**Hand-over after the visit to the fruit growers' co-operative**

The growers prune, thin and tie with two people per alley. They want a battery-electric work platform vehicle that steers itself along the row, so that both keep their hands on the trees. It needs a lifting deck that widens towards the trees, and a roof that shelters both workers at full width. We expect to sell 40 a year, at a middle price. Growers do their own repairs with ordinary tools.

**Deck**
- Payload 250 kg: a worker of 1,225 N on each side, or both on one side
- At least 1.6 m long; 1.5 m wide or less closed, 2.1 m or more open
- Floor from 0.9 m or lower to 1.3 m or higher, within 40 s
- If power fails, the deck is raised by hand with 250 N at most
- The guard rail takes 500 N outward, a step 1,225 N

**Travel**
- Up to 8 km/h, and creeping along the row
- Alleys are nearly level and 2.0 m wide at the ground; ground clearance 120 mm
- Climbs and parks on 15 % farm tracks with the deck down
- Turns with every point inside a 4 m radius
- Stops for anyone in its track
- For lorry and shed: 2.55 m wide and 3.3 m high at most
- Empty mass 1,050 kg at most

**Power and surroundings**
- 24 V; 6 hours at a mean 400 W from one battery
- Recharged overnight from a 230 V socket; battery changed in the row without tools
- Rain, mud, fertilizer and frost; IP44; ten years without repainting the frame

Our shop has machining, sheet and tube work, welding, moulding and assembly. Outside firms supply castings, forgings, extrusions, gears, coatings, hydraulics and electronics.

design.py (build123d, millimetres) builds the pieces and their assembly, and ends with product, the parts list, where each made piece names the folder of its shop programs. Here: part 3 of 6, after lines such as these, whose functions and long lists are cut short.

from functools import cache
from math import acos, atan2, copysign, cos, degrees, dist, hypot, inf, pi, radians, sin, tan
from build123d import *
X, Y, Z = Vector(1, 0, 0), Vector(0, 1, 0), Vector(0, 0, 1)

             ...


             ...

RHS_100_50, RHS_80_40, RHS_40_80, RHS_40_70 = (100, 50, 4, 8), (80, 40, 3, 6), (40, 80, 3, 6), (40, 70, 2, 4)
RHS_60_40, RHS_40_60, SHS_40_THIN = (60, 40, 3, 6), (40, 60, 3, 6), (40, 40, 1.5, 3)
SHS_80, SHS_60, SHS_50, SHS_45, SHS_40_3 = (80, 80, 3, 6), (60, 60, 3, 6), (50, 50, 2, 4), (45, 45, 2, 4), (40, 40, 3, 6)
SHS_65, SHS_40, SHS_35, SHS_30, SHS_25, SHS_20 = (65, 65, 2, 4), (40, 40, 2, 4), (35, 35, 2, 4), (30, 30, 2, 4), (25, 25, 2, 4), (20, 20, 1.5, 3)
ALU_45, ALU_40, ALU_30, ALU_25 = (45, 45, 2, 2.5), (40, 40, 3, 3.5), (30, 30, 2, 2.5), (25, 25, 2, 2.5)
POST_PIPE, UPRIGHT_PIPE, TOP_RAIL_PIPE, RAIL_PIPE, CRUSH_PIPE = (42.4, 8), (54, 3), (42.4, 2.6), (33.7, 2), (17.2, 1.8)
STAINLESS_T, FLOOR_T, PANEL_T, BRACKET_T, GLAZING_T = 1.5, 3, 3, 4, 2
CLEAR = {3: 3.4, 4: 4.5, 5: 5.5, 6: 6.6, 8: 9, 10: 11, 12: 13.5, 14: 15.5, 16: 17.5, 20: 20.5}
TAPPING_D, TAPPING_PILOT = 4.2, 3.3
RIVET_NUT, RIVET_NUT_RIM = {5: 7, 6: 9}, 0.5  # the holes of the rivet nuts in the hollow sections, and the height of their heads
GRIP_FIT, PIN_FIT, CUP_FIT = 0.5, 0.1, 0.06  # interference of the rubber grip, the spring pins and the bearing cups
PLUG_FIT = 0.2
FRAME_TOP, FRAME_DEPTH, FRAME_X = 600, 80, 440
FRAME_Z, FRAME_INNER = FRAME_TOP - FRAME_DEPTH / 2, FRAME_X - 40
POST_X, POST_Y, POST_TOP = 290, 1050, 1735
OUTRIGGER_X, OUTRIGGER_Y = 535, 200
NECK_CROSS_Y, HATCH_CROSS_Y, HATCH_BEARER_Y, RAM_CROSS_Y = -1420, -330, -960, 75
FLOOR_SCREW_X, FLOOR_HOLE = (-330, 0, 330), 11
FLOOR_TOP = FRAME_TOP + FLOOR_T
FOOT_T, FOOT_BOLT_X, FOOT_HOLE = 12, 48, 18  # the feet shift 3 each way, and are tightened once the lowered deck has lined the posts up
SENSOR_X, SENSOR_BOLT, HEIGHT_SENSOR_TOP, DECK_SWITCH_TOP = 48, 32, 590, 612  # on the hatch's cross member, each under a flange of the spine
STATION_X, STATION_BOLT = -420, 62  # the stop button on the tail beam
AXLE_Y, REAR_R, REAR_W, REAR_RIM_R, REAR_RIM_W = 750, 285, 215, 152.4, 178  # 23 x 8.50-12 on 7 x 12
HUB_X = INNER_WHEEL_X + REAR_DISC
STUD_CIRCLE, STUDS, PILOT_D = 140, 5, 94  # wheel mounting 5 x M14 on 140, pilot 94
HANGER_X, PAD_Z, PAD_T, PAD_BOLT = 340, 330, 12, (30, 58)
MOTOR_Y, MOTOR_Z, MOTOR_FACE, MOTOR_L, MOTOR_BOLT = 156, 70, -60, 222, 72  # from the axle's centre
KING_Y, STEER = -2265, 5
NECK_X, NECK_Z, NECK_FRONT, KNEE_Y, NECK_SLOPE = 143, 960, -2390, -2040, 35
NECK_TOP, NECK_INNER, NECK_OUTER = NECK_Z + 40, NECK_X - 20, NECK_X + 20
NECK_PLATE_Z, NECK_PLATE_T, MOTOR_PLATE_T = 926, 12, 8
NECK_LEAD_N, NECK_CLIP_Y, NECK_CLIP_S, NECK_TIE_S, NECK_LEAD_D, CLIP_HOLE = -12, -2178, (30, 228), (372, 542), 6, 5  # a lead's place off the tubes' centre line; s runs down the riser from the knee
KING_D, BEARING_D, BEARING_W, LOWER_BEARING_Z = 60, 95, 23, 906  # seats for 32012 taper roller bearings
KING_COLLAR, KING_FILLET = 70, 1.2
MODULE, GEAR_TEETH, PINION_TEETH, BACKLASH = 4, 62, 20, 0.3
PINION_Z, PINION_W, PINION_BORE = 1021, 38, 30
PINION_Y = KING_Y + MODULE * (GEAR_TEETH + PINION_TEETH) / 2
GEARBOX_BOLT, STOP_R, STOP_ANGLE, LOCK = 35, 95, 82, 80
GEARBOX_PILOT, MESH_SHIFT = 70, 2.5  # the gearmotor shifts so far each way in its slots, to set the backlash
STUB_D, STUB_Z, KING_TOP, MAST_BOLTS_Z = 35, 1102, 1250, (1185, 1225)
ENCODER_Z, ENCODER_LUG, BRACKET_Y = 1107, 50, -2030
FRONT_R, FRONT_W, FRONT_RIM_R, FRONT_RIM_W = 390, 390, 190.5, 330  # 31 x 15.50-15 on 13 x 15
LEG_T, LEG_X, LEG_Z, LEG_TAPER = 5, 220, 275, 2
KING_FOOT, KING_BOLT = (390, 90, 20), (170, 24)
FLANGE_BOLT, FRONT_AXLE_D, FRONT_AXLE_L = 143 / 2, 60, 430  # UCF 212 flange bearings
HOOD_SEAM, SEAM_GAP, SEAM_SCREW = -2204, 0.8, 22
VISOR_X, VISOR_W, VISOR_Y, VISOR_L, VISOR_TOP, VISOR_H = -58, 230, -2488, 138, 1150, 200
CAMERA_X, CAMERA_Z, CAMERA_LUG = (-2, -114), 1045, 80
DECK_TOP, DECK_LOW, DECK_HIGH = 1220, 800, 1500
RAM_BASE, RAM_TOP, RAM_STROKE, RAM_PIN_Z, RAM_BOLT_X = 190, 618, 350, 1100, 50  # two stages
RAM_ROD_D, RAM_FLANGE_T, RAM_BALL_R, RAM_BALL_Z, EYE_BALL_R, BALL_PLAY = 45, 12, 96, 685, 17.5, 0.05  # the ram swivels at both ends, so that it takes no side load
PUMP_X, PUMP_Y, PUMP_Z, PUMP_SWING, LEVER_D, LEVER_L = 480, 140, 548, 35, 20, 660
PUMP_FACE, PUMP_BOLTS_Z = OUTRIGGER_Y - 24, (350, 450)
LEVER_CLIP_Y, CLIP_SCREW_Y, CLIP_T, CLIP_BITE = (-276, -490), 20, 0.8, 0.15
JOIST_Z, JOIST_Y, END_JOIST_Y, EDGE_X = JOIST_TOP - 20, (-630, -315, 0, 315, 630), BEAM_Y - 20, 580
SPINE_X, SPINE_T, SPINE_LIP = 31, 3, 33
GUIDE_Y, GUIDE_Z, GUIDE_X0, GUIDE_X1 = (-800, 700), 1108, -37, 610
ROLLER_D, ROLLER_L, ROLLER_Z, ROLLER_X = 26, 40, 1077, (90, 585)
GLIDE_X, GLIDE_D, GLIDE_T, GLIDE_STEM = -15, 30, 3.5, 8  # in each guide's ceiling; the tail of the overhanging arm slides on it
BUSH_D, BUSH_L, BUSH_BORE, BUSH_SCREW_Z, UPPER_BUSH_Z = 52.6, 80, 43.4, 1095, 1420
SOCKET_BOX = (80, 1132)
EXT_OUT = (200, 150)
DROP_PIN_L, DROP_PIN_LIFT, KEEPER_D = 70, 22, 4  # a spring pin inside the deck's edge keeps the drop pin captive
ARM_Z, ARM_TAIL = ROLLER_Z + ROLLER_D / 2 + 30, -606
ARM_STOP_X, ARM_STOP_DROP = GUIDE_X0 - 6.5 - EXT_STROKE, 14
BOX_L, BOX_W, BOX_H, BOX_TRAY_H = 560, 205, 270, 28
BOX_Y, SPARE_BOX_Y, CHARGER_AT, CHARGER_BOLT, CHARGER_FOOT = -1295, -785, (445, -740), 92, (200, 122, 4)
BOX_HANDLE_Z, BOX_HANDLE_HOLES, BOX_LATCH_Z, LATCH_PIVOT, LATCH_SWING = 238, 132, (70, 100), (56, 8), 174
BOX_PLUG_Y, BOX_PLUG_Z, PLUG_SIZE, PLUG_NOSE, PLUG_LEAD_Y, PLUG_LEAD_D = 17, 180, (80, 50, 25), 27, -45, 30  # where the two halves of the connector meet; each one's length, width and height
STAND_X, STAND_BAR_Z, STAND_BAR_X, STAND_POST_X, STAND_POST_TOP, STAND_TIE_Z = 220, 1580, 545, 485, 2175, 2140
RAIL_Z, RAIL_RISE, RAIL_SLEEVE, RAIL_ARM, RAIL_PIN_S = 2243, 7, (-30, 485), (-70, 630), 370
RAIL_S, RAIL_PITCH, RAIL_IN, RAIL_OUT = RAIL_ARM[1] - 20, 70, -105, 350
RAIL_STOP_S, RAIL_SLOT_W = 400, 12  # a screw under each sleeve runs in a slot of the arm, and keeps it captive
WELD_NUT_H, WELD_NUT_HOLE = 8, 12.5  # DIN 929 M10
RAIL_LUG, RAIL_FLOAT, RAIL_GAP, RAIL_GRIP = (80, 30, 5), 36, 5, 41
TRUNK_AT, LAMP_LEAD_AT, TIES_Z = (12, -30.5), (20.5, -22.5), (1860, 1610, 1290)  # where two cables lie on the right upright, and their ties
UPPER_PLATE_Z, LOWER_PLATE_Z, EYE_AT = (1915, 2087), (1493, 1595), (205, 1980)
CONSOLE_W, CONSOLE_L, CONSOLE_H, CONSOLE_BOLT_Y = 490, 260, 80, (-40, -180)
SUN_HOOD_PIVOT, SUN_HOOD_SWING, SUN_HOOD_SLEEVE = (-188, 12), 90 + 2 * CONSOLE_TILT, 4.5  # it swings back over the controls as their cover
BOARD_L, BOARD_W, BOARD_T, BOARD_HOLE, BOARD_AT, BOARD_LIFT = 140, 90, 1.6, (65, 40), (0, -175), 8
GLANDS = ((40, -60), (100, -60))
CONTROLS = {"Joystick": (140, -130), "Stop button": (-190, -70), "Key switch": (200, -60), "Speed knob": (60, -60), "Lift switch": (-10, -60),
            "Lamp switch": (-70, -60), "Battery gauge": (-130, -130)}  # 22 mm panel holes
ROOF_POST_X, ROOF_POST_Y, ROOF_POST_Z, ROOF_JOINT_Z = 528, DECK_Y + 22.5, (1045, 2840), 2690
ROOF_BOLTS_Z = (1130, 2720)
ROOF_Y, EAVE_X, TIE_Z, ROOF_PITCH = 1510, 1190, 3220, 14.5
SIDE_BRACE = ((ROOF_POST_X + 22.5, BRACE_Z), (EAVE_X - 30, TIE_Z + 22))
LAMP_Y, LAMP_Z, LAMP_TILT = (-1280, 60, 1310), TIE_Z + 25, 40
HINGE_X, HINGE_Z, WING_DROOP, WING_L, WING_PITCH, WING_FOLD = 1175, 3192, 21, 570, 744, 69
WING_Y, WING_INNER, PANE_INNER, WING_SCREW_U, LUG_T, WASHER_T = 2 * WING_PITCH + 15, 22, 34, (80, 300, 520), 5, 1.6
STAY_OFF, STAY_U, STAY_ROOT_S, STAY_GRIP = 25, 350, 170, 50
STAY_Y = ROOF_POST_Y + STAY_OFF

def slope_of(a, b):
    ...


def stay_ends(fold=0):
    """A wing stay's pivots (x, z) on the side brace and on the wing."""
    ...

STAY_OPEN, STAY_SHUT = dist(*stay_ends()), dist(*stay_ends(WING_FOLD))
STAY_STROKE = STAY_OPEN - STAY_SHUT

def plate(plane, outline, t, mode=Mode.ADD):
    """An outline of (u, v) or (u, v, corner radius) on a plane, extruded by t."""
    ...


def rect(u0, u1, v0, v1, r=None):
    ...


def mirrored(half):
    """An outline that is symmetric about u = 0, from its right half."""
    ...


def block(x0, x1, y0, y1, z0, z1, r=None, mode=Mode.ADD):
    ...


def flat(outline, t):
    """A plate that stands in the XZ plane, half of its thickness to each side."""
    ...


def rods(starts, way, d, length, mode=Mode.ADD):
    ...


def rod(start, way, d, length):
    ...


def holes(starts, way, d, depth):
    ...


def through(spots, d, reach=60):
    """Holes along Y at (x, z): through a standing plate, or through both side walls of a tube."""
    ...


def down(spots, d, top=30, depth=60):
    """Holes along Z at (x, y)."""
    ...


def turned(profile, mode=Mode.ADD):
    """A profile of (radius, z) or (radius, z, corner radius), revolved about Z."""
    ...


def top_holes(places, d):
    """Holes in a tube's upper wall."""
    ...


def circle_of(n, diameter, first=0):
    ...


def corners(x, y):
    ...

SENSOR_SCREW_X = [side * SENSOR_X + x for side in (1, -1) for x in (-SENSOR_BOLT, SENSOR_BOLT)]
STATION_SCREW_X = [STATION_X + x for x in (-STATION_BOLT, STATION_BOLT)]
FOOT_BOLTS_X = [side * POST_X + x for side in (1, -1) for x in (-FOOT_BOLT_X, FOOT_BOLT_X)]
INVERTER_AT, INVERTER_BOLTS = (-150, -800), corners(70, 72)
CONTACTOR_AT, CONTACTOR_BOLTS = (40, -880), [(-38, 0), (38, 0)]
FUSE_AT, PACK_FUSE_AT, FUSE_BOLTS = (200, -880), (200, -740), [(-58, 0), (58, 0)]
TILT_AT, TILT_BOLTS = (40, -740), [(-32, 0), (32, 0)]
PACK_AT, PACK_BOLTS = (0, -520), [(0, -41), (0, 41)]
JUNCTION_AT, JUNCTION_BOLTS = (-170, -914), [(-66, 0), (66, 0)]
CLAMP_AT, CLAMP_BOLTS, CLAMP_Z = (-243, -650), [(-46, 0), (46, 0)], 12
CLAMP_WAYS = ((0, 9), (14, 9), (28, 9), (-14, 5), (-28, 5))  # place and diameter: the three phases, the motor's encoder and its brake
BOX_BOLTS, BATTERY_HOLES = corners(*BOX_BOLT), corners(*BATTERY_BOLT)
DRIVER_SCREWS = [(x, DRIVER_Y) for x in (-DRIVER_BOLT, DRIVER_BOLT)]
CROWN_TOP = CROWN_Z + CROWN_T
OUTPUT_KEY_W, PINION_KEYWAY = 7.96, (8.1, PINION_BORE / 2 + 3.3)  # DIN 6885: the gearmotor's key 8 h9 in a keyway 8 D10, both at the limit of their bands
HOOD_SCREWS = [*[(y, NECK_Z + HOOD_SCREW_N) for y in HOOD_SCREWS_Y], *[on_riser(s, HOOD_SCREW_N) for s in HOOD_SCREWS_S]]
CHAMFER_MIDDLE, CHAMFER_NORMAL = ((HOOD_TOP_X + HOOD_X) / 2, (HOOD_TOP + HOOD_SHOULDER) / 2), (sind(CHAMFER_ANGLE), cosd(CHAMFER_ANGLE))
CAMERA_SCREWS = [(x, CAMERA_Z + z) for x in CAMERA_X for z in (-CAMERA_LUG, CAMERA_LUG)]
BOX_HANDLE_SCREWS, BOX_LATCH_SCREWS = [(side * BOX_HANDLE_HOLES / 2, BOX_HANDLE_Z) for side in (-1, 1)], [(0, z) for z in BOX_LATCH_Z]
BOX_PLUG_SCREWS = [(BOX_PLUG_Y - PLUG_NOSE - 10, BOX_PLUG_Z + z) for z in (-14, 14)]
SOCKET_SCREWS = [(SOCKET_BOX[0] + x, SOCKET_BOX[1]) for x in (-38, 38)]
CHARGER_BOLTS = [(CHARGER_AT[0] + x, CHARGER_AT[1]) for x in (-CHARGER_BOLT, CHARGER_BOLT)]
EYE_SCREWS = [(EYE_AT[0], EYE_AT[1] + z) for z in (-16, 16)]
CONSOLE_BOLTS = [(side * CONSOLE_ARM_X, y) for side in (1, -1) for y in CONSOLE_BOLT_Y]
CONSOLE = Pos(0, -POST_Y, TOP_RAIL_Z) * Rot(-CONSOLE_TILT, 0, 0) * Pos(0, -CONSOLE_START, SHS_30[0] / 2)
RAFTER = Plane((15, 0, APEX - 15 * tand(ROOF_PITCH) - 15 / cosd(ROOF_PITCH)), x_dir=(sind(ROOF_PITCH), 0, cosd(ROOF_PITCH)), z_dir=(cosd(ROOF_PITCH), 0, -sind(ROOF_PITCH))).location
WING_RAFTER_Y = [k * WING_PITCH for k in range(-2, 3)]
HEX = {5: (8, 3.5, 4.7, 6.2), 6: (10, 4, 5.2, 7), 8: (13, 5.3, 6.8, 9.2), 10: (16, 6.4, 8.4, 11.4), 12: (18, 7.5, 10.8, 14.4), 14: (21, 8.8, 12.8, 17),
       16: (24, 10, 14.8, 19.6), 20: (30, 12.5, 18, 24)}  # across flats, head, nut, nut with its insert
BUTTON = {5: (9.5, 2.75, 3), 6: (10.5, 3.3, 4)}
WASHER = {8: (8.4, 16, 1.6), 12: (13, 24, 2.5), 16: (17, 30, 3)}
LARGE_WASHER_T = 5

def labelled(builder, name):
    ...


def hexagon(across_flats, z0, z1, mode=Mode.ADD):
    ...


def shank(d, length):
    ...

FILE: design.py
@cache
def make_button_screw(d, length):
    head, high, key = BUTTON[d]
    with BuildPart() as part:
        turned([(0, 0), (head / 2, 0), (head / 2, 0.15 * high), (0.45 * head, 0.4 * high), (0.24 * head, high), (0, high)])
        shank(d, length)
        hexagon(key, 0.4 * high, high, Mode.SUBTRACT)
    return labelled(part, f"ISO7380 M{d}x{length}")


@cache
def make_flange_screw():  # ISO 7380-2 M6 x 16
    with BuildPart() as part:
        turned([(0, 0), (6.8, 0), (6.8, 1.2), (5, 1.2), (2.5, 3.3), (0, 3.3)])
        shank(6, 16)
        hexagon(4, 1.3, 3.3, Mode.SUBTRACT)
    return part.part


@cache
def make_shoulder_screw():  # ISO 7379 12 x 50
    with BuildPart() as part:
        turned([(0, 9), (9, 9), (9, 0), (6, 0), (6, -50), (5, -50), (5, -65.4), (4.4, -66), (0, -66)])
        hexagon(6, 4, 9, Mode.SUBTRACT)
    return part.part


@cache
def make_rivet_nut(d):  # as set in a wall of 3
    r = RIVET_NUT[d] / 2
    with BuildPart() as part:
        turned([(d / 2, RIVET_NUT_RIM), (r + 0.5, RIVET_NUT_RIM), (r + 0.5, 0), (r, 0), (r, -3), (r + 1, -3), (r + 1, -4.2), (r, -4.2), (r, -2 * d), (d / 2, -2 * d)])
    return part.part


@cache
def make_tapping_screw(length):
    with BuildPart() as part:
        turned([(0, 3.5), (2.6, 3.5), (4, 2), (4, 0), (TAPPING_D / 2, 0), (TAPPING_D / 2, 3.4 - length), (0.4, -length), (0, -length)])
    return labelled(part, f"TAPPING {TAPPING_D}x{length}")


@cache
def make_set_screw(d, length):
    with BuildPart() as part:
        shank(d, length)
        hexagon(d / 2, -0.4 * length, 0, Mode.SUBTRACT)
    return labelled(part, f"ISO4026 M{d}x{length}")


@cache
def make_lock_nut(d):
    flats, _, nut, high = HEX[d]
    with BuildPart() as part:
        hexagon(flats, 0, nut)
        turned([(0, nut), (0.47 * flats, nut), (0.4 * flats, high), (0, high)])
        down([(0, 0)], d)
    return labelled(part, f"ISO7040 M{d}")


@cache
def make_wing_nut():
    with BuildPart() as part:
        turned([(0, 0), (8, 0), (6.4, 10.4), (0, 10.4)])
        flat(mirrored([(7, 3.8), (20, 18.4), (13.6, 20.8), (5, 10.4)]), 3.2)
        down([(0, 0)], 8)
    return part.part


def ring(bore, outside, z0, z1):
    turned([(bore / 2, z0), (outside / 2, z0), (outside / 2, z1), (bore / 2, z1)])


@cache
def make_washer(d, standard="ISO7089"):
    with BuildPart() as part:
        ring(*WASHER[d][:2], 0, WASHER[d][2])
    return labelled(part, f"{standard} M{d}")


@cache
def make_spacer(bolt, length):
    with BuildPart() as part:
        ring(bolt + 0.2, bolt + 2, -length, 0)
    return part.part


@cache
def make_blind_rivet():  # as set, through the gable and one wall of a tube
    grip = STAINLESS_T + 2
    with BuildPart() as part:
        turned([(1, 1.3), (2.5, 1.1), (4, 0.3), (4, 0), (2, 0), (2, -grip), (2.8, -grip), (2.8, -grip - 1.5), (2, -grip - 3), (1, -grip - 3)])
    return part.part


@cache
def make_standoff():
    with BuildPart() as part:
        ring(3, 4.2, 0, BOARD_LIFT)
    return labelled(part, f"STANDOFF M3x{BOARD_LIFT}")


@cache
def make_shaft_nut(d, outside, high):  # DIN 981
    with BuildPart() as part:
        ring(d, outside, 0, high)
        with PolarLocations(outside / 2, 4):
            Box(5, 6, 3 * high, mode=Mode.SUBTRACT)
    return part.part


@cache
def make_thin_nut(d, across_flats):
    with BuildPart() as part:
        hexagon(across_flats, 0, 5)
        down([(0, 0)], d)
    return part.part


@cache
def make_jam_nut():
    with BuildPart() as part:
        add(make_thin_nut(10, HEX[10][0]))
    return labelled(part, "ISO4035 M10")


@cache
def make_plain_nut(d):
    with BuildPart() as part:
        hexagon(HEX[d][0], 0, HEX[d][2])
        down([(0, 0)], d)
    return part.part


@cache
def make_weld_nut():  # DIN 929 M10
    with BuildPart() as part:
        hexagon(17, 0, WELD_NUT_H)
        rod((0, 0, 0), -Z, WELD_NUT_HOLE - 0.1, 1.2)
        down([(0, 0)], 10)
    return part.part


@cache
def make_large_washer():  # DIN 6340 M12
    with BuildPart() as part:
        ring(13, 35, 0, LARGE_WASHER_T)
    return part.part


@cache
def make_friction_washer():
    with BuildPart() as part:
        ring(8.4, 24, 0, WASHER_T)
    return part.part


@cache
def make_knob_screw():  # M6 x 16
    with BuildPart() as part:
        turned([(0, 0), (12, 0), (12, 5), (15, 6), (15, 13), (13.5, 15), (0, 15)])
        with PolarLocations(16, 12), Locations((0, 0, 10)):
            Cylinder(2, 10, mode=Mode.SUBTRACT)
        shank(6, 16)
    return part.part


@cache
def make_glide():  # its stem points to -z
    with BuildPart() as part:
        turned([(0, GLIDE_T), (GLIDE_D / 2 - 3, GLIDE_T), (GLIDE_D / 2, 1.5), (GLIDE_D / 2, 0), ((GLIDE_STEM + PLUG_FIT) / 2, 0), ((GLIDE_STEM + PLUG_FIT) / 2, -4), (GLIDE_STEM / 2 - 1, -5), (0, -5)])
    return part.part


@cache
def make_lead_clip():  # its stem points to -z; the lead runs along Y
    with BuildPart() as part:
        flat(mirrored([(5.5, 0), (5.5, 9, 4)]), 7)
        through([(0, NECK_LEAD_D / 2 + 1)], NECK_LEAD_D)
        rod((0, 0, 0), -Z, CLIP_HOLE + PLUG_FIT, 6)
    return part.part


@cache
def make_lever_clip():  # about the lever's axis, open downward; its foot lies on the side member
    r, foot, rise = LEVER_D / 2 - CLIP_BITE, FRAME_X - PUMP_X, FRAME_Z - PUMP_Z
    with BuildPart() as part:
        with BuildSketch(Plane.XZ) as jaws:
            Circle(r + CLIP_T)
            Circle(r, mode=Mode.SUBTRACT)
            Polygon((0, 0), (-30 * sind(65), -30 * cosd(65)), (30 * sind(65), -30 * cosd(65)), align=None, mode=Mode.SUBTRACT)
        extrude(jaws.sketch, 10, both=True)
        block(foot, 0, -10, 10, r + 0.3, r + 0.3 + CLIP_T)
        plate(Plane.YZ.offset(foot), rect(-CLIP_SCREW_Y - 8, CLIP_SCREW_Y + 8, rise - 8, rise + 8, 4), CLIP_T)
        holes([(foot, side * CLIP_SCREW_Y, rise) for side in (1, -1)], X, CLEAR[5], CLIP_T)
    return part.part


def cable_tie(plane, bundle, wide):
    """A tie as drawn tight round that section."""
    with BuildPart() as part:
        with BuildSketch(plane):
            add(bundle)
            offset(amount=1.4)
            add(bundle, mode=Mode.SUBTRACT)
        extrude(amount=wide / 2, both=True)
    return part.part


@cache
def make_cable_tie():  # round the upright and two cables
    with BuildSketch() as bundle:
        for spot, d in (((0, 0), UPRIGHT_PIPE[0]), (TRUNK_AT, 11), (LAMP_LEAD_AT, 6)):
            with Locations(spot):
                Circle(d / 2)
        make_hull()
    return cable_tie(Plane.XY, bundle.sketch, 7.6)


NECK_TIE_LEAD = RHS_80_40[1] / 2 + BRACKET_T + NECK_LEAD_D / 2


@cache
def make_neck_tie():  # round the riser, its gusset and a lead
    deep, wide, _, r = RHS_80_40
    with BuildSketch() as bundle:
        RectangleRounded(wide, deep, r)
        Polygon(*rect(wide / 2, wide / 2 + BRACKET_T, -29, 56.5), align=None)
        with Locations((NECK_TIE_LEAD, NECK_LEAD_N)):
            Circle(NECK_LEAD_D / 2)
        make_hull()
    return cable_tie(Plane.XZ, bundle.sketch, 4.8)


BRACE_LEAD = ALU_30[0] / 2 + 2.5


@cache
def make_brace_tie():  # round the side brace and the lamps' lead
    with BuildSketch() as bundle:
        RectangleRounded(*ALU_30[:2], ALU_30[3])
        with Locations((BRACE_LEAD, 0)):
            Circle(2.5)
        make_hull()
    return cable_tie(Plane.XY, bundle.sketch, 4.8)


@cache
def make_gland():  # M20, its thread pointing to -z
    with BuildPart() as part:
        hexagon(24, 0, 5)
        turned([(0, -9), (10, -9), (10, 5), (11.5, 7), (11.5, 20), (8.5, 26), (0, 26)])
        down([(0, 0)], 14)
    return part.part


@cache
def make_grommet(hole, sheet, bore):
    lip = hole / 2 + 4
    with BuildPart() as part:
        turned([(bore / 2, -2), (lip - 2, -2), (lip - 2, 0), (hole / 2, 0), (hole / 2, sheet), (lip, sheet), (lip - 1, sheet + 3), (bore / 2, sheet + 3)])
    return part.part


@cache
def make_pipe_plug(outside, wall):
    ribs = outside / 2 - wall + PLUG_FIT / 2
    with BuildPart() as part:
        turned([(0, 4), (outside / 2 - 2, 4), (outside / 2, 0), (ribs, 0), (ribs, -14), (ribs - 1, -16), (ribs - 3, -16), (ribs - 3, 0), (0, 0)])
    return part.part


@cache
def make_pointer_tip():
    half = (SHS_20[0] - PLUG_FIT) / 2
    with BuildPart() as part:
        block(-12, 12, -12, 12, -22, 3, 5)
        block(-half, half, -half, half, -22, 0, SHS_20[3], Mode.SUBTRACT)
    return part.part


@cache
def make_lever_grip():
    bore = (LEVER_D - GRIP_FIT) / 2
    with BuildPart() as part:
        turned([(0, 4), (11, 4), (14, 0), (12.5, -10), (12.5, -60), (bore, -60), (bore, 0), (0, 0)])
    return part.part


@cache
def make_lock_pin(d, length, head, cross_holes=()):
    with BuildPart() as part:
        turned([(0, 12), (head / 2 - 2, 12), (head / 2, 10), (head / 2, 7), (d / 2 + 1, 5), (d / 2 + 3, 0), (d / 2, 0), (d / 2, 2 - length), (d / 2 - 2, -length), (0, -length)])
        for z in cross_holes:
            holes([(-d, 0, z)], X, KEEPER_D, 2 * d)
    return part.part


@cache
def make_spring_pin(d, length):
    with BuildPart() as part:
        ring(0.6 * d, d + PIN_FIT, -length / 2, length / 2)
    return part.part


# ======================================================================== Bought units
@cache
def make_bearing_cone():  # 32012; the cone's back is on z = 0
    with BuildPart() as part:
        turned([(KING_D / 2, 1.5), (KING_D / 2 + 1.5, 0), (37, 0), (37, 1.5), (45, 3), (41, BEARING_W - 1.5), (KING_D / 2, BEARING_W - 1.5)])
    return part.part


@cache
def make_bearing_cup():
    with BuildPart() as part:
        turned([(45.04, 3), (BEARING_D / 2, 3), (BEARING_D / 2, BEARING_W), (41.04, BEARING_W), (41.04, BEARING_W - 1.5)])
    return part.part


@cache
def make_lip_seal():  # 70 x 95 x 10
    with BuildPart() as part:
        turned([(KING_COLLAR / 2, 0), (BEARING_D / 2, 0), (BEARING_D / 2, 10), (44.5, 10), (44.5, 2), (38, 2), (38, 8), (KING_COLLAR / 2, 7)])
    return part.part


@cache
def make_end_washer():
    with BuildPart() as part:
        ring(CLEAR[8], 40, 0, 4)
    return part.part


@cache
def make_flange_bearing():  # UCF 212
    with BuildPart() as part:
        block(-87.5, 87.5, -87.5, 87.5, 0, 18, 16)
        turned([(0, 18), (70, 18), (61, 28), (58, 48), (0, 48)])
        down([(0, 0)], 84.1, 50)
        down(corners(FLANGE_BOLT, FLANGE_BOLT), 19)
    return part.part


INSERT_SCREW_Z = 58


@cache
def make_bearing_insert():
    with BuildPart() as part:
        turned([(FRONT_AXLE_D / 2, 4), (42, 4), (42, 46), (40, 48), (40, 68.7), (FRONT_AXLE_D / 2, 68.7)])
        top_holes([INSERT_SCREW_Z], 10)
    return part.part


MOTOR_SCREWS = [(MOTOR_Y + y, MOTOR_Z + z) for y, z in corners(MOTOR_BOLT, MOTOR_BOLT)]
BRAKE_SCREWS, BRAKE_L, AXLE_PAD_Z = circle_of(3, 90, 90), 42, PAD_Z - REAR_R
DIFF_LOCK_X, DIFF_LOCK_H = 100, 120
AXLE_BOLTS = [(side * HANGER_X + x, y) for side in (1, -1) for x, y in corners(*PAD_BOLT)]


@cache
def make_transaxle():  # the origin is the differential's centre
    with BuildPart() as part:
        rod((20 - HUB_X + 6, 0, 0), X, 70, 2 * (HUB_X - 26))
        rod((MOTOR_FACE, 0, 0), X, 190, 140)
        rod((80, 0, 0), X, 120, 40)
        rod((DIFF_LOCK_X, 0, 40), Z, 38, DIFF_LOCK_H - 40)  # the solenoid that holds the differential lock out
        with BuildSketch(Plane.YZ.offset(MOTOR_FACE)):
            SlotCenterPoint((MOTOR_Y / 2, MOTOR_Z / 2), (MOTOR_Y, MOTOR_Z), 150)
        extrude(amount=110)
        plate(Plane.YZ.offset(MOTOR_FACE), rect(MOTOR_Y - 85, MOTOR_Y + 85, MOTOR_Z - 85, MOTOR_Z + 85, 14), 20)
        for side in (1, -1):
            block(side * HANGER_X - 50, side * HANGER_X + 50, -78, 78, AXLE_PAD_Z - 18, AXLE_PAD_Z, 10)
            holes([(side * 60, 0, 0)], side * X, 35.1, HUB_X)
        down(AXLE_BOLTS, CLEAR[12], AXLE_PAD_Z, 18)
        holes([(MOTOR_FACE, y, z) for y, z in MOTOR_SCREWS], X, 8, 18)
        holes([(MOTOR_FACE, MOTOR_Y, MOTOR_Z)], X, 110.1, 5)
        holes([(MOTOR_FACE, MOTOR_Y, MOTOR_Z)], X, 25, 50)
    return part.part


@cache
def make_half_shaft():  # the origin is on the wheel's seat
    with BuildPart() as part:
        turned([(0, 61 - HUB_X), (17.5, 61 - HUB_X), (17.5, -25), (30, -25), (36, -18), (88, -18), (88, 0), (PILOT_D / 2 - 0.1, 0), (PILOT_D / 2 - 0.1, 14), (PILOT_D / 2 - 1, 15), (0, 15)])
        down(circle_of(STUDS, STUD_CIRCLE), 14)
    return part.part


@cache
def make_traction_motor():  # the origin is on its flange, the shaft points to -z
    with BuildPart() as part:
        block(-85, 85, -85, 85, 0, 12, 14)
        turned([(0, -45), (11, -45), (11, -4), (55, -4), (55, 0), (80, 0), (80, 30), (75, 30), (75, MOTOR_L - 25), (80, MOTOR_L - 25), (80, MOTOR_L), (0, MOTOR_L)])
        with PolarLocations(76, 12, 15), Locations((0, 0, MOTOR_L / 2)):
            Box(8, 5, MOTOR_L - 50)
        block(70, 105, -40, 40, 70, 160, 6)
        down(corners(MOTOR_BOLT, MOTOR_BOLT), CLEAR[8], 12, 12)
        down(BRAKE_SCREWS, 5, MOTOR_L, 14)
    return part.part

@cache
def make_traction_brake():
    with BuildPart() as part:
        turned([(0, 0), (53, 0), (53, 7), (51, 7), (51, 13), (53, 13), (53, BRAKE_L), (26, BRAKE_L), (26, BRAKE_L + 14), (0, BRAKE_L + 14)])
        down(BRAKE_SCREWS, CLEAR[5], BRAKE_L, BRAKE_L)
    return part.part


@cache
def make_steering_gearmotor():  # the origin is on its mounting face, on the output's axis
    with BuildPart() as part:
        block(-55, 78, -55, 55, -85, 0, 12)
        turned([(0, 6), (GEARBOX_PILOT / 2, 6), (GEARBOX_PILOT / 2, -85), (55, -85), (55, -104), (48, -110), (0, -110)])
        rod((42, 50, -45), Y, 64, 60)
        rod((42, 110, -45), Y, 80, 200)
        down([(0, 0)], 35.1, 6, 66)
        down(corners(GEARBOX_BOLT, GEARBOX_BOLT), 8, 0, 20)
    return part.part


OUTPUT_SEAT = PINION_Z - NECK_TOP


@cache
def make_steering_output():  # with its key
    with BuildPart() as part:
        turned([(0, -59), (17.5, -59), (17.5, OUTPUT_SEAT), (PINION_BORE / 2 - 0.01, OUTPUT_SEAT), (PINION_BORE / 2 - 0.01, OUTPUT_SEAT + PINION_W - 1), (0, OUTPUT_SEAT + PINION_W - 1)])
        block(10, PINION_KEYWAY[1] - 0.3, -OUTPUT_KEY_W / 2, OUTPUT_KEY_W / 2, OUTPUT_SEAT + 1, OUTPUT_SEAT + PINION_W - 2)
        down([(0, 0)], 8, OUTPUT_SEAT + PINION_W, 22)
    return part.part


@cache
def make_angle_encoder():
    with BuildPart() as part:
        block(-60, 60, -12, 12, 0, 4, 8)
        rod((0, 0, 0), Z, 80, 30)
        rod((0, 30, 16), Y, 14, 25)
        down([(0, 0)], 52.1)
        down([(-ENCODER_LUG, 0), (ENCODER_LUG, 0)], CLEAR[3])
    return part.part


@cache
def make_encoder_hub():
    with BuildPart() as part:
        ring(STUB_D, 52, 2, 42)
        top_holes([36], 5)
    return part.part


BOOT_D, BOOT_H = 24, 20


def footed(foot, body, screws, terminals=()):
    """An electrical unit: its foot and case as (length, width, height), and the rubber boots over the studs on its top."""
    with BuildPart() as part:
        block(-foot[0] / 2, foot[0] / 2, -foot[1] / 2, foot[1] / 2, 0, foot[2], 5)
        block(-body[0] / 2, body[0] / 2, -body[1] / 2, body[1] / 2, 0, body[2], 4)
        if terminals:
            rods([(x, y, body[2]) for x, y in terminals], Z, BOOT_D, BOOT_H)
        down(screws, CLEAR[6], foot[2], foot[2])
    return part.part


@cache
def make_steering_driver():
    return footed((190, 80, 4), (148, 78, 42), [(x, 0) for x, _ in DRIVER_SCREWS])


INVERTER_STUDS = [(45, -60), (45, -20), (-45, -30), (-45, 5), (-45, 40)]  # battery plus and minus, then the three phases


@cache
def make_inverter():
    return footed((165, 170, 8), (122, 160, 62), INVERTER_BOLTS, INVERTER_STUDS)


@cache
def make_contactor():
    return footed((92, 42, 4), (58, 40, 70), CONTACTOR_BOLTS, [(-15, 0), (15, 0)])


@cache
def make_fuse_holder():
    return footed((132, 38, 4), (98, 36, 36), FUSE_BOLTS, [(-32, 0), (32, 0)])


@cache
def make_junction_box():
    return footed((150, 44, 4), (116, 42, 50), JUNCTION_BOLTS)


@cache
def make_cable_clamp():
    with BuildPart() as part:
        add(footed((108, 20, 4), (76, 19, 22), CLAMP_BOLTS))
        for x, d in CLAMP_WAYS:
            through([(x, CLAMP_Z)], d)
    return part.part


@cache
def make_tilt_sensor():
    return footed((80, 46, 4), (48, 44, 25), TILT_BOLTS)


def deck_sensor(d, top):
    """Its barrel looks along Y, up at the spine."""
    with BuildPart() as part:
        add(footed((80, 40, 4), (44, 39, 44), [(-SENSOR_BOLT, 0), (SENSOR_BOLT, 0)]))
        rod((0, 0, 24), Y, d, top - FRAME_Z)
    return part.part


@cache
def make_height_sensor():
    return deck_sensor(34, HEIGHT_SENSOR_TOP)


@cache
def make_deck_switch():
    return deck_sensor(30, DECK_SWITCH_TOP)


STATION_H, STATION_BUTTON_X = 55, -22


@cache
def make_stop_station():  # with the buzzer beside the button
    with BuildPart() as part:
        add(footed((2 * STATION_BOLT + 20, 30, 4), (104, 68, STATION_H), [(-STATION_BOLT, 0), (STATION_BOLT, 0)]))
        down([(STATION_BUTTON_X, 0)], 22, STATION_H, 48)
        rod((28, 0, STATION_H), Z, 30, 8)
        down([(28 + x, y) for x, y in circle_of(6, 16)], 3, STATION_H + 8, 4)
    return part.part


@cache
def make_charger():
    return footed(CHARGER_FOOT, (168, 120, 72), [(-CHARGER_BOLT, 0), (CHARGER_BOLT, 0)])


@cache
def make_power_pack():
    with BuildPart() as part:
        block(-45, 45, -58, 58, 0, 128, 8)
        rod((45, 0, 68), X, 114, 170)
        rod((-45, 0, 68), -X, 130, 215)
        rod((-200, 0, 130), Z, 36, 18)
        rod((0, 58, 90), Y, 36, 55)
        rod((120, -55, 80), -Y, 50, 40)
        holes([(x, y, 0) for x, y in PACK_BOLTS], Z, 10, 20)
    return part.part


BATTERY_POLES_Y = (60, -20)


@cache
def make_battery():  # eight cells between two end plates, the management board on top
    with BuildPart() as part:
        block(-262, 262, -88, 88, 0, 4, 8)
        with GridLocations(54, 0, 8, 1), Locations((0, 0, 4)):
            Box(52, 174, 175, align=(Align.CENTER, Align.CENTER, Align.MIN))
        block(-222, 222, -80, 80, 4, 172)
        for y, first in ((-60, -189), (60, -135)):
            for x in range(first, 189, 108):
                block(x - 10, x + 64, y - 10, y + 10, 179, 184)
        block(-90, 90, -40, 40, 172, 200, 5)
        rods([(189, y, 179) for y in BATTERY_POLES_Y], Z, 16, 16)
        down(BATTERY_HOLES, CLEAR[6], 4, 4)
    return part.part


@cache
def make_box_handle():  # a gloved hand's opening of 112 x 38
    x = BOX_HANDLE_HOLES / 2
    with BuildPart() as part:
        flat(mirrored([(x + 12, 0), (x + 9, 50, 16)]), 22)
        plate(Plane.XZ.offset(-12), mirrored([(x - 9, 0), (x - 11, 38, 8)]), 24, Mode.SUBTRACT)
        down([(-x, 0), (x, 0)], CLEAR[5])
        down([(-x, 0), (x, 0)], 11, 50, 46)
    return part.part


@cache
def make_box_latch():  # x runs down the box from its lower edge, z out from the wall
    x, z = -LATCH_PIVOT[0], LATCH_PIVOT[1]
    with BuildPart() as part:
        block(-BOX_LATCH_Z[1] - 8, x + 5, -11, 11, 0, 2, 2)
        for y in (-11, 8.2):
            block(x - 5, x + 3, y, y + 2.8, 2, z + 4)
        rod((x, -11, z), Y, 4, 22)
        down([(-v, 0) for v in BOX_LATCH_Z], CLEAR[4])
    return part.part


@cache
def make_latch_lever():  # its hook draws on the tray's slot
    x, z = -LATCH_PIVOT[0], LATCH_PIVOT[1]
    with BuildPart() as part:
        flat([(x - 5, z - 4.5, 4), (-32, 5), (-20, 5), (-20, 1), (-17.5, 1), (-17.5, 7), (-8, 13), (-10, 15), (-22, 9), (x - 5, z + 4.5, 4)], 16)
        through([(x, z)], 4.1)
    return part.part


@cache
def make_battery_plug():  # the origin is under its mouth; its back passes through the box's wall
    length, wide, high = PLUG_SIZE
    with BuildPart() as part:
        block(-length, 0, -wide / 2, wide / 2, 0, high, 3)
        block(-PLUG_NOSE - 1, 0, 4 - wide / 2, wide / 2 - 4, 4, high - 4, mode=Mode.SUBTRACT)
        rod((PLUG_LEAD_Y - BOX_PLUG_Y, 0, 0), -Z, PLUG_LEAD_D - 0.4, 8)
        down([(y - BOX_PLUG_Y, z - BOX_PLUG_Z) for y, z in BOX_PLUG_SCREWS], CLEAR[5])
    return part.part


@cache
def make_lead_plug():  # the connector's other half, on the vehicle's or the charger's leads
    length, wide, high = PLUG_SIZE
    with BuildPart() as part:
        block(0, length, -wide / 2, wide / 2, 1, high, 3)
        block(-PLUG_NOSE, 0, 4.1 - wide / 2, wide / 2 - 4.1, 4.1, high - 4.1)
    return part.part


@cache
def make_camera():  # the origin is on its back; it looks along z
    with BuildPart() as part:
        block(-70, 70, -50, 50, 0, 70, 14)
        block(-62, 62, -42, 42, 70, 86, 12)
        block(-CAMERA_LUG - 9, CAMERA_LUG + 9, -12, 12, 0, 5, 5)
        block(-45, 45, -30, 30, 83, 86, 6, Mode.SUBTRACT)
        rod((-70, 28, 40), -X, 16, 16)
        down([(-CAMERA_LUG, 0), (CAMERA_LUG, 0)], CLEAR[5])
    return part.part


@cache
def make_front_sensor():
    with BuildPart() as part:
        block(-26, 26, -26, 26, 0, 55, 5)
        holes([(z - EYE_AT[1], 0, 0) for _, z in EYE_SCREWS], Z, 5, 10)
    return part.part


@cache
def make_roof_socket():  # with the roof's plug in it; x is up, z out from the beam
    with BuildPart() as part:
        block(-12, 12, -46, 46, 0, 4, 5)
        block(-42, 42, -30, 30, 0, 62, 5)
        flat([(35, 62), (20, 100), (-32, 112), (-30, 62)], 46)
        rod((-25, 0, 88), -X, 26, 25)
        down([(0, x - SOCKET_BOX[0]) for x, _ in SOCKET_SCREWS], CLEAR[4])
    return part.part


def control(head):
    """A 22 mm panel device: its head above the panel as (radius, z), its threaded neck and contact block below."""
    with BuildPart() as part:
        turned([(0, -45), (9.5, -45), (9.5, -14), (11, -14), (11, 0), (15, 0), *head])
    return part.part


@cache
def make_joystick():
    return control([(20, 0), (20, 6), (13, 14), (15, 18), (6, 30), (5, 50), (9, 56), (9, 90), (5, 95), (0, 95)])


@cache
def make_stop_button():
    return control([(15, 12), (11, 12), (11, 22), (20, 24), (20, 31), (12, 36), (0, 37)])


@cache
def make_selector():
    return control([(15, 8), (11, 10), (9, 24), (0, 24)])


@cache
def make_gauge():
    return control([(26, 0), (26, 8), (22, 10), (0, 10)])


RAM_L, COLLAR, GLAND_L = RAM_TOP - RAM_BASE, 18, 40
STAGE_L = RAM_STROKE + COLLAR + GLAND_L + 10
STAGE_Z = RAM_TOP - GLAND_L - COLLAR
ROD_Z = STAGE_Z + 10 + DECK_TOP - DECK_LOW - RAM_STROKE
RAM_BOLTS = corners(RAM_BOLT_X, RAM_CROSS_Y)


@cache
def make_ram_seat():  # the origin is the barrel's
    with BuildPart() as part:
        block(-72, 72, -95, 95, FRAME_TOP - RAM_BASE, FRAME_TOP + RAM_FLANGE_T - RAM_BASE, 10)
        with Locations((0, 0, RAM_BALL_Z - RAM_BASE)):
            Sphere(RAM_BALL_R + BALL_PLAY, mode=Mode.SUBTRACT)
        down([(0, 0)], 98, RAM_L, 30)
        down(RAM_BOLTS, CLEAR[10], RAM_L, 30)
    return part.part


@cache
def make_ram_barrel():  # it hangs by a ball collar in its seat
    with BuildPart() as part:
        with Locations((0, 0, RAM_BALL_Z - RAM_BASE)):
            Sphere(RAM_BALL_R)
        rods([(0, 0, 0)], Z, 128, RAM_L, Mode.INTERSECT)
        turned([(0, 0), (48, 0), (48, 45), (42.5, 45), (42.5, RAM_L), (0, RAM_L)])
        rod((-40, 0, 22), -X, 26, 30)
        rod((40, 0, 22), X, 26, 30)
        floor = RAM_L - GLAND_L - COLLAR - RAM_STROKE
        turned([(0, floor), (35, floor), (35, RAM_L - GLAND_L), (30.05, RAM_L - GLAND_L), (30.05, RAM_L), (0, RAM_L)], Mode.SUBTRACT)
    return part.part


@cache
def make_ram_stage():
    with BuildPart() as part:
        turned([(10, 0), (34.95, 0), (34.95, COLLAR), (30, COLLAR), (30, STAGE_L), (RAM_ROD_D / 2 + 0.05, STAGE_L), (RAM_ROD_D / 2 + 0.05, STAGE_L - GLAND_L), (25, STAGE_L - GLAND_L), (25, 10), (10, 10)])
    return part.part


@cache
def make_ram_rod():
    eye = RAM_PIN_Z - ROD_Z
    with BuildPart() as part:
        turned([(0, 0), (24.95, 0), (24.95, COLLAR), (RAM_ROD_D / 2, COLLAR), (RAM_ROD_D / 2, eye - 32), (0, eye - 32)])
        block(-10, 10, -19, 19, eye - 32, eye)
        rod((-10, 0, eye), X, 60, 20)
        with Locations((0, 0, eye)):
            Sphere(EYE_BALL_R + BALL_PLAY, rotation=(0, 90, 0), mode=Mode.SUBTRACT)
    return part.part


@cache
def make_ram_eye_ball():  # the wide inner ring of the rod's spherical eye; the pin clamps it between the spines
    with BuildPart() as part:
        Sphere(EYE_BALL_R)
        rod((0, 0, -SPINE_X), Z, 26, 2 * SPINE_X)
        down([(0, 0)], 20.1, SPINE_X, 2 * SPINE_X)
    return part.part


@cache
def make_hand_pump():  # the origin is on the lever's pivot; the lever strokes downward from level, clear of the lowered deck, between two bars
    back = PUMP_FACE - PUMP_Y
    with BuildPart() as part:
        block(-30, 30, -30, back, -220, -85, 8)
        rod((0, 0, -85), Z, 38, 45)
        block(-22, 22, -12, 20, -42, -30)
        for x in (-22, 14.2):
            plate(Plane.YZ.offset(x), [(-32, -48, 6), (20, -42), (20, 15, 10), (-20, 28, 8), (-50, 28, 8), (-50, -10, 8)], 7.8)
        rod((-22, 0, 0), X, 12, 44)
        rods([(-22, -40, 19), (-22, 19 * sind(PUMP_SWING) - 40 * cosd(PUMP_SWING), -19 * cosd(PUMP_SWING) - 40 * sind(PUMP_SWING))], X, 10, 44)
        rod((0, -30, -175), -Y, 14, 30)
        rod((0, -60, -175), -Y, 44, 14)
        rod((0, 0, -220), -Z, 22, 22)
        holes([(0, back, z - PUMP_Z) for z in PUMP_BOLTS_Z], -Y, 8, 16)
    return part.part


LEVER_START = 60


@cache
def make_pump_socket():
    with BuildPart() as part:
        plate(Plane.YZ.offset(-14), [(-150, -14), (14, -14, 13), (14, 14, 13), (-150, 14)], 28)
        holes([(-20, 0, 0)], X, 12.1, 40)
        holes([(0, -LEVER_START, 0)], -Y, LEVER_D + 0.3, 100)
        holes([(-20, -LEVER_START - 30, 0)], X, CLEAR[6], 40)
    return part.part


LAMP_BODY = Pos(-68, 0, -82) * Rot(0, 180 - LAMP_TILT, 0)  # from its bolt on the eave; the light leaves along z


@cache
def make_lamp():
    with BuildPart() as part:
        block(-3, 0, -15, 15, -30, 15)
        block(-24, 0, -53, 53, -30, -27)
        for y in (-53, 50):
            plate(Plane.XZ.offset(-y - 3), [(0, -28), (-24, -28), (-82, -80), (-66, -94)], 3)
        plate(Plane(LAMP_BODY).offset(-12), rect(-50, 50, -50.5, 50.5, 18), 26)
        for v in range(-36, 37, 12):
            plate(Plane(LAMP_BODY).offset(-28), rect(-40, 40, v - 2, v + 2), 17)
        holes([(-5, 0, 0)], X, CLEAR[8], 10)
    return part.part


@cache
def make_lamp_lens():
    with BuildPart() as part:
        block(-45, 45, -45, 45, 14, 24, 16)
        with GridLocations(26, 26, 3, 3), Locations((0, 0, 24)):
            Cone(11, 7, 6)
    return part.part


STAY_TUBE_L, STAY_EYE = STAY_STROKE + 55, 19


@cache
def make_stay_tube():
    with BuildPart() as part:
        rod((0, -STAY_EYE / 2, 0), Y, 20, STAY_EYE)
        turned([(0, 5), (6, 5), (6, 12), (9, 15), (9, STAY_TUBE_L), (4.05, STAY_TUBE_L), (4.05, STAY_TUBE_L - 20), (7.5, STAY_TUBE_L - 20), (7.5, 20), (0, 20)])
        through([(0, 0)], 8.2)
    return part.part


@cache
def make_stay_rod():
    length = STAY_SHUT - 20
    with BuildPart() as part:
        rod((0, -STAY_EYE / 2, 0), Y, 20, STAY_EYE)
        turned([(0, 5), (4, 5), (4, length - 15), (7.45, length - 15), (7.45, length), (0, length)])
        through([(0, 0)], 8.2)
    return part.part


# ======================================================================== Places
def at(origin, z=Z, x=None):
    return Plane(origin, z_dir=z, x_dir=x or (Z if abs(Vector(z).Z) < 0.01 else X if abs(Vector(z).X) < 0.01 else Y)).location


def across(y, z, half):
    """A tube that lies across the vehicle, about its centre line."""
    return at((-half, y, z), X)


def rising(a, b, y):
    """A tube from a to b, both (x, z), in a plane across the vehicle."""
    rise = slope_of(a, b)
    return at((a[0], y, a[1]), (cosd(rise), 0, sind(rise)), (-sind(rise), 0, cosd(rise)))


def lengthwise(a, b, x):
    """A tube from a to b, both (y, z)."""
    return Rot(0, 0, 90) * rising(a, b, -x)


def reflected(place, signs):
    """The mirror image of a place, for a piece that is symmetric about its own XZ plane."""
    plane = Plane(place)
    return at(*[tuple(s * v for s, v in zip(signs, vector)) for vector in (plane.origin, plane.z_dir, plane.x_dir)])


def sides(*places): return [*places, *[reflected(p, (-1, 1, 1)) for p in places]]
def ends(*places): return [*places, *[reflected(p, (1, -1, 1)) for p in places]]
def four(*places): return sides(*ends(*places))
def half_turn(*places): return [*places, *[Rot(0, 0, 180) * p for p in places]]
def on(frames, *places): return [frame * p for frame in (frames if isinstance(frames, list) else [frames]) for p in places]
def spots(points, z, way=Z): return [at((x, y, z), way) for x, y in points]
def behind(places, grip): return [p * at((0, 0, -grip), -Z) for p in places]  # the nuts of these bolts


STEERED = Pos(0, KING_Y, 0) * Rot(0, 0, STEER)
PINION = Pos(0, PINION_Y, 0) * Rot(0, 0, 180 / PINION_TEETH - 90 - (STEER - 90) * GEAR_TEETH / PINION_TEETH)
FRONT_HUB = STEERED * Pos(0, 0, FRONT_R)
FORK_BEARINGS = on(FRONT_HUB, *sides(at((LEG_X, 0, 0), -X)))
AXLE = Pos(0, AXLE_Y, REAR_R)
REAR_HUBS = on(AXLE, *sides(at((HUB_X, 0, 0), X)))
MOTOR = AXLE * at((MOTOR_FACE, MOTOR_Y, MOTOR_Z), -X)
BOXES = [Pos(0, BOX_Y, FLOOR_TOP), Pos(0, SPARE_BOX_Y, DECK_TOP)]
PUMP = Pos(PUMP_X, PUMP_Y, PUMP_Z)
EXTENSIONS = [Pos(EXT_OUT[0], 0, 0), Rot(0, 0, 180) * Pos(EXT_OUT[1], 0, 0)]
RAIL_LINE = rising((STAND_X, RAIL_Z), (STAND_X + cosd(RAIL_RISE), RAIL_Z + sind(RAIL_RISE)), END_JOIST_Y)
SLOPES = half_turn(RAFTER * at((15, 0, 0), X, Z))
WINGS = half_turn(Pos(HINGE_X, 0, HINGE_Z) * Rot(0, WING_DROOP, 0))
LAMPS = sides(*[Pos(EAVE_X - 30, y, LAMP_Z) for y in LAMP_Y])
LAMP_BRACE = rising(*SIDE_BRACE, -ROOF_POST_Y)
RISER_UP = (0, sind(NECK_SLOPE), cosd(NECK_SLOPE))
BOX_PLUGS = on(BOXES, at((BOX_L / 2, BOX_PLUG_Y, BOX_PLUG_Z), X, Y))
BOX_LATCHES = on(BOXES, *half_turn(at((BOX_L / 2, 0, 0), X, -Z)))
HOOD_STRAPS = sides(at((CHAMFER_MIDDLE[0], HOOD_SEAM, CHAMFER_MIDDLE[1]), (CHAMFER_NORMAL[0], 0, CHAMFER_NORMAL[1]), Y))
SENSOR_FACE, STATION_FACE = HATCH_CROSS_Y + RHS_80_40[1] / 2, POST_Y + SHS_80[1] / 2
HEIGHT_SENSOR, DECK_SWITCH, STATION = (at((x, y + RIVET_NUT_RIM, FRAME_Z), Y, -X) for x, y in ((SENSOR_X, SENSOR_FACE), (-SENSOR_X, SENSOR_FACE), (STATION_X, STATION_FACE)))
RAIL_LUG_X = SHS_35[0] / 2 + 0.2
REAR_LUG = RAIL_LINE * at((RAIL_LUG_X, 0, RAIL_S), X, Y)
STAY_ROOT, STAY_TIP = stay_ends()

FOOT_BOLTS = [(x, y) for x in FOOT_BOLTS_X for y in (-POST_Y, POST_Y)]
POST_BOLTS = spots(FOOT_BOLTS, FLOOR_TOP + FOOT_T + LARGE_WASHER_T)
RAM_FLANGE_BOLTS = spots(RAM_BOLTS, FRAME_TOP + RAM_FLANGE_T)
GEARMOTOR_SEATS = on(Pos(0, PINION_Y, 0), *spots(corners(GEARBOX_BOLT, GEARBOX_BOLT), NECK_TOP + MOTOR_PLATE_T))
CROWN_BOLTS = on(STEERED, *spots(corners(*KING_BOLT), CROWN_TOP + KING_FOOT[2]))
FORK_BOLTS = on(FORK_BEARINGS, *spots(corners(FLANGE_BOLT, FLANGE_BOLT), -LEG_T - WASHER[16][2], -Z))
MAST_BOLTS = on(STEERED, *[at((0, -20, z), -Y) for z in MAST_BOLTS_Z])
BOX_TRAY_BOLTS = on(BOXES, *spots(BOX_BOLTS, STAINLESS_T))
HANDLE_SCREWS = on(BOXES, *half_turn(*[at((BOX_L / 2 + 4, y, z), X) for y, z in BOX_HANDLE_SCREWS]))
PLUG_SCREWS = on(BOXES, *[at((BOX_L / 2 + PLUG_SIZE[2], y, z), X) for y, z in BOX_PLUG_SCREWS])
FLOOR_SCREWS, HATCH_SCREWS = ([(x, y) for x in FLOOR_SCREW_X for y in rows] for rows in ((NECK_CROSS_Y, OUTRIGGER_Y, AXLE_Y), (HATCH_BEARER_Y, HATCH_CROSS_Y)))
HOOD_NUTS = sides(*[at((NECK_OUTER, y, z), X) for y, z in HOOD_SCREWS])
SENSOR_NUTS = [at((x, y, FRAME_Z), Y) for row, y in ((SENSOR_SCREW_X, SENSOR_FACE), (STATION_SCREW_X, STATION_FACE)) for x in row]
RAIL_STOPS = four(RAIL_LINE * at((-SHS_40_THIN[0] / 2, 0, RAIL_STOP_S), -X, Z))
RAIL_PIVOTS = four(RAIL_LINE * at((RAIL_GRIP - SHS_35[0] / 2, 0, RAIL_S), X, Z))
UPPER_BUSHES = sides(Pos(POST_X, POST_Y, UPPER_BUSH_Z))
BUSHES = four(Pos(POST_X, POST_Y, BUSH_SCREW_Z)) + UPPER_BUSHES
# The screws in the sleeves reach into a hole in each bush and keep it in place; they stay clear of the posts, which slide
SLEEVE_FACE, SLIDERS = at((SHS_60[0] / 2, 0, 0), X), sides(Pos(POST_X, -POST_Y, POST_TOP))
LEVER_BOLT = [PUMP * at((14, -LEVER_START - 30, 0), X)]
RAM_PIN = [at((SPINE_X + SPINE_T, 0, RAM_PIN_Z), X)]
ROLLER_BOLTS = half_turn(*[at((x, y + 25, ROLLER_Z), Y) for y in GUIDE_Y for x in ROLLER_X])
ARM_STOP_BOLTS = on(EXTENSIONS, *[at((ARM_STOP_X, y - RHS_60_40[1] / 2, ARM_Z - ARM_STOP_DROP), -Y) for y in GUIDE_Y])
CHARGER_SCREWS = spots(CHARGER_BOLTS, DECK_TOP + 4)
CAMERA_BOLTS = [at((x, VISOR_Y - 8, z), -Y) for x, z in CAMERA_SCREWS]
ARM_BOLTS = on(CONSOLE, *spots(CONSOLE_BOLTS, STAINLESS_T))
COVER_PIVOTS = on(CONSOLE, *sides(at((CONSOLE_W / 2, *SUN_HOOD_PIVOT), X)))
GLAND_PLACES = on(CONSOLE, *spots(GLANDS, 0, -Z))
CONTROL_PLACES = {name: [CONSOLE * Pos(x, y, CONSOLE_H + STAINLESS_T)] for name, (x, y) in CONTROLS.items()}
SOCKET_BOLTS = four(at((ROOF_POST_X - 22.5, ROOF_POST_Y, ROOF_BOLTS_Z[0]), -X))
LEG_BOLTS = four(at((ROOF_POST_X, ROOF_POST_Y + 22.5, ROOF_BOLTS_Z[1]), Y))
LAMP_BOLTS = on(LAMPS, at((-3, 0, 0), -X))
HINGE_SIDES = [(y, -1 if y < -WING_PITCH else 1) for y in WING_RAFTER_Y]  # each hinge's rafter, and the side on which its lug stands
HINGE_BOLTS = half_turn(*[at((HINGE_X, y + side * (15 + WASHER_T + LUG_T), HINGE_Z), side * Y) for y, side in HINGE_SIDES])
STAY_ROOT_BOLTS = four(at((STAY_ROOT[0], ROOF_POST_Y - 15, STAY_ROOT[1]), -Y))
STAY_TIP_BOLTS = four(at((STAY_TIP[0], STAY_Y + STAY_OFF + 15, STAY_TIP[1]), Y))

# ======================================================================== Materials and catalogue names
GALVANIZED = {"material": "mild steel S235", "finish": "zinc steel"}
GALVANIZED_355 = {"material": "structural steel S355", "finish": "zinc steel"}
BLACK_STEEL = {"material": "structural steel S355", "finish": "black paint"}
GEAR_STEEL = {"material": "steel C45", "finish": "blackened steel"}
STAINLESS = {"material": "stainless steel 304", "finish": "stainless steel"}
ALU_SHEET = {"material": "aluminium 5052-H32", "finish": "aluminium"}
ALU_TUBE = {"material": "aluminium 6063-T6", "finish": "aluminium"}
ALU_BAR = {"material": "aluminium 6061-T6", "finish": "aluminium"}
BRONZE = {"material": "phosphor bronze", "finish": "bronze"}
ACETAL = {"material": "acetal (POM)", "finish": "black plastic"}
GLAZING = {"material": "PC", "finish": "clear"}
BOARD = {"material": "FR4", "finish": "green plastic"}
STANDARD, ZINC_FLAKE = None, {"finish": "zinc flake steel"}


def bought(name, material, finish, grams, threads=(), **more):
    return {"bought": name, "material": material, "finish": finish, "grams": grams, **({"threads": list(threads)} if threads else {}), **more}


def spacer(bolt, length):
    """A spacer sleeve's shape and its catalogue entry."""
    return make_spacer(bolt, length), bought(f"spacer sleeve {bolt + 2} x {bolt + 0.2} x {length}, hard drawn", "stainless steel", "stainless steel", round(0.025 * bolt * length))


def rivet_nut(d):
    return make_rivet_nut(d), bought(f"rivet nut M{d} with small head", "steel", "zinc steel", 0.5 * d, tapped(d, [(0, 0, 0)], -Z, 2 * d), set=True)


def spring_pin(d, length):
    return make_spring_pin(d, length), bought(f"spring pin ISO 8752 {d} x {length}", "stainless steel", "stainless steel", round(0.004 * d * d * length))


def tapped(d, starts, way, depth, pitch=None, male=False):
    pitch = pitch or {5: 0.8, 6: 1, 8: 1.25, 10: 1.5, 14: 2}[d]
    return [{"male": male, "d": d, "pitch": pitch, "from": list(p), "to": list(Vector(p) + way * depth)} for p in starts]


TRANSAXLE = "electric transaxle: AC induction motor 24 V 2 kW 3000 rpm (5600 at most) with encoder, gearing 75:1, differential with spring-applied lock, oil bath, IP65"
GEARMOTOR = "worm gear motor 24 V 400 W 3000 rpm, ratio 240:1, self-locking, with suppressor"
ENCODER = "absolute hollow-shaft encoder 35 bore, 14 bit, CAN, IP67"
TAPER_BEARING, UCF = "taper roller bearing 32012 (60 x 95 x 23)", "flange bearing UCF 212, sealed"
RAM = "two-stage telescopic hydraulic cylinder 60/45 x 700, single acting, with hose-burst valve, ball seat and spherical eye"
HAND_PUMP = "hydraulic hand pump 12 cm3 with relief valve and lowering screw"
FRONT_WHEEL, REAR_WHEEL = "wheel: pneumatic tyre 31 x 15.50-15 on steel rim 13 x 15", "wheel: pneumatic tyre 23 x 8.50-12 on steel rim 7 x 12"
STAY = f"gas spring 8/18, stroke {STAY_STROKE:.0f}, 40 N, stainless, with a lock that drops in when it is right out"
LAMP = "LED work lamp 24 V 18 W IP67 with bracket"
LATCH, STOP_STATION = "toggle latch with hook, stainless", "emergency stop station with two contacts and buzzer, 24 V 6 A, IP67"
CONNECTOR = "half of a two-pole battery connector 24 V, 280 A lasting, 350 A for a minute, keyed, for 50 mm2"
CABLE_TIE = bought("cable tie 4.8 wide, UV-proof", "PA6", "black plastic", 2, flexible=True)
FLANGE_SCREW = bought("flanged button screw ISO 7380-2 M6 x 16", "stainless steel", "stainless steel", 5, tapped(6, [(0, 0, 0)], -Z, 16, male=True))
PANEL_THREAD = tapped(22, [(0, 0, 0)], -Z, 14, 1.5, male=True)

KINDS, PLACED, BODIES = {}, {}, {"frame": []}


def lay(name, part, kind, places, body="frame"):
    """The copies of one piece. body: the one that carries them all, or several that share them out in equal runs."""
    KINDS[name] = {"bought": part.label, **({} if "NYLON" in part.label else ZINC_FLAKE)} if kind is STANDARD else kind if "bought" in kind else {"folder": name.lower().replace(" ", "_"), **kind}
    bodies, shapes = [body] if isinstance(body, str) else body, []
    for k, place in enumerate(places):
        shapes.append(part.moved(place))
        PLACED[f"{name}-{k + 1}"] = (place, shapes[-1], bodies[k * len(bodies) // len(places)])
        BODIES.setdefault(PLACED[f"{name}-{k + 1}"][2], []).append(f"{name}-{k + 1}")
    return shapes


def copies(name, body=None):
    return [copy for copy, (_, _, carrier) in PLACED.items() if name in (copy, copy.rpartition("-")[0].partition(",")[0]) and body in (None, carrier)]


@cache
def box_of(copy):
    return PLACED[copy][1].bounding_box(optimal=False)


def joined(how, name, *others):
    """A join between each copy of the first piece and those of the others that it meets."""
    near = lambda a, b: all(p - 1 < q for one, two in ((a, b), (b, a)) for p, q in zip(box_of(one).min, box_of(two).max))
    return [[a, b, how] for a in copies(name) for other in others for b in copies(other)
            if (other != name or a < b) and PLACED[a][2] == PLACED[b][2] and near(a, b) and PLACED[a][1].distance_to(PLACED[b][1]) < 0.6]


def welded(name, *others):
    return joined("weld", name, *others)


def put(names, way=Z, travel=150, body=None, own=False):
    """Steps that put these copies, from the side way; with own, way is in each copy's own axes."""
    steps = {}
    for copy in (copy for name in ([names] if isinstance(names, str) else names) for copy in copies(name, body)):
        side = frame_of(copy).from_local_coords(way) - frame_of(copy).origin if own else Vector(way)
        steps.setdefault(tuple(round(v, 5) + 0.0 for v in side), []).append(copy)
    return [{"put": some, "from": list(side), "travel": travel} for side, some in steps.items()]


def fit(*names, travel=60, body=None):
    """Screws, nuts and the like, each along its own axis."""
    return [step for name in names for step in put(name, Z, travel, body, own=True)]


def fiddle(name, travel, *moves, body=None):
    """Screws and nuts in tight places, one by one: along the own axis, and before that by the moves."""
    return [{"put": [copy], "path": [list(frame_of(copy).z_dir * travel), *[list(move(frame_of(copy)) if callable(move) else move) for move in moves]]} for copy in copies(name, body)]


def unit(names, way=Z, travel=150):
    """The parts of a bought unit, which go in together."""
    return [{"put": [copy for name in names for copy in copies(name)], "from": list(way), "travel": travel}]


def group(name, steps, way=Z, travel=400):
    return [{"group": name, "steps": steps}, {"put": ["@" + name], "from": list(way), "travel": travel}]


def hinge(name, carrier, moves, place, axis, **more):
    return {"name": name, "type": "hinge", "on": carrier, "moves": moves, "at": list(place), "axis": list(axis), **more}


def slide(name, carrier, moves, place, axis, **more):
    return {**hinge(name, carrier, moves, place, axis, **more), "type": "slide"}


def stop(joint, value, one, other):
    return {"joint": joint, "at": value, "between": [one, other]}


def frame_of(copy):
    return Plane(PLACED[copy][0])
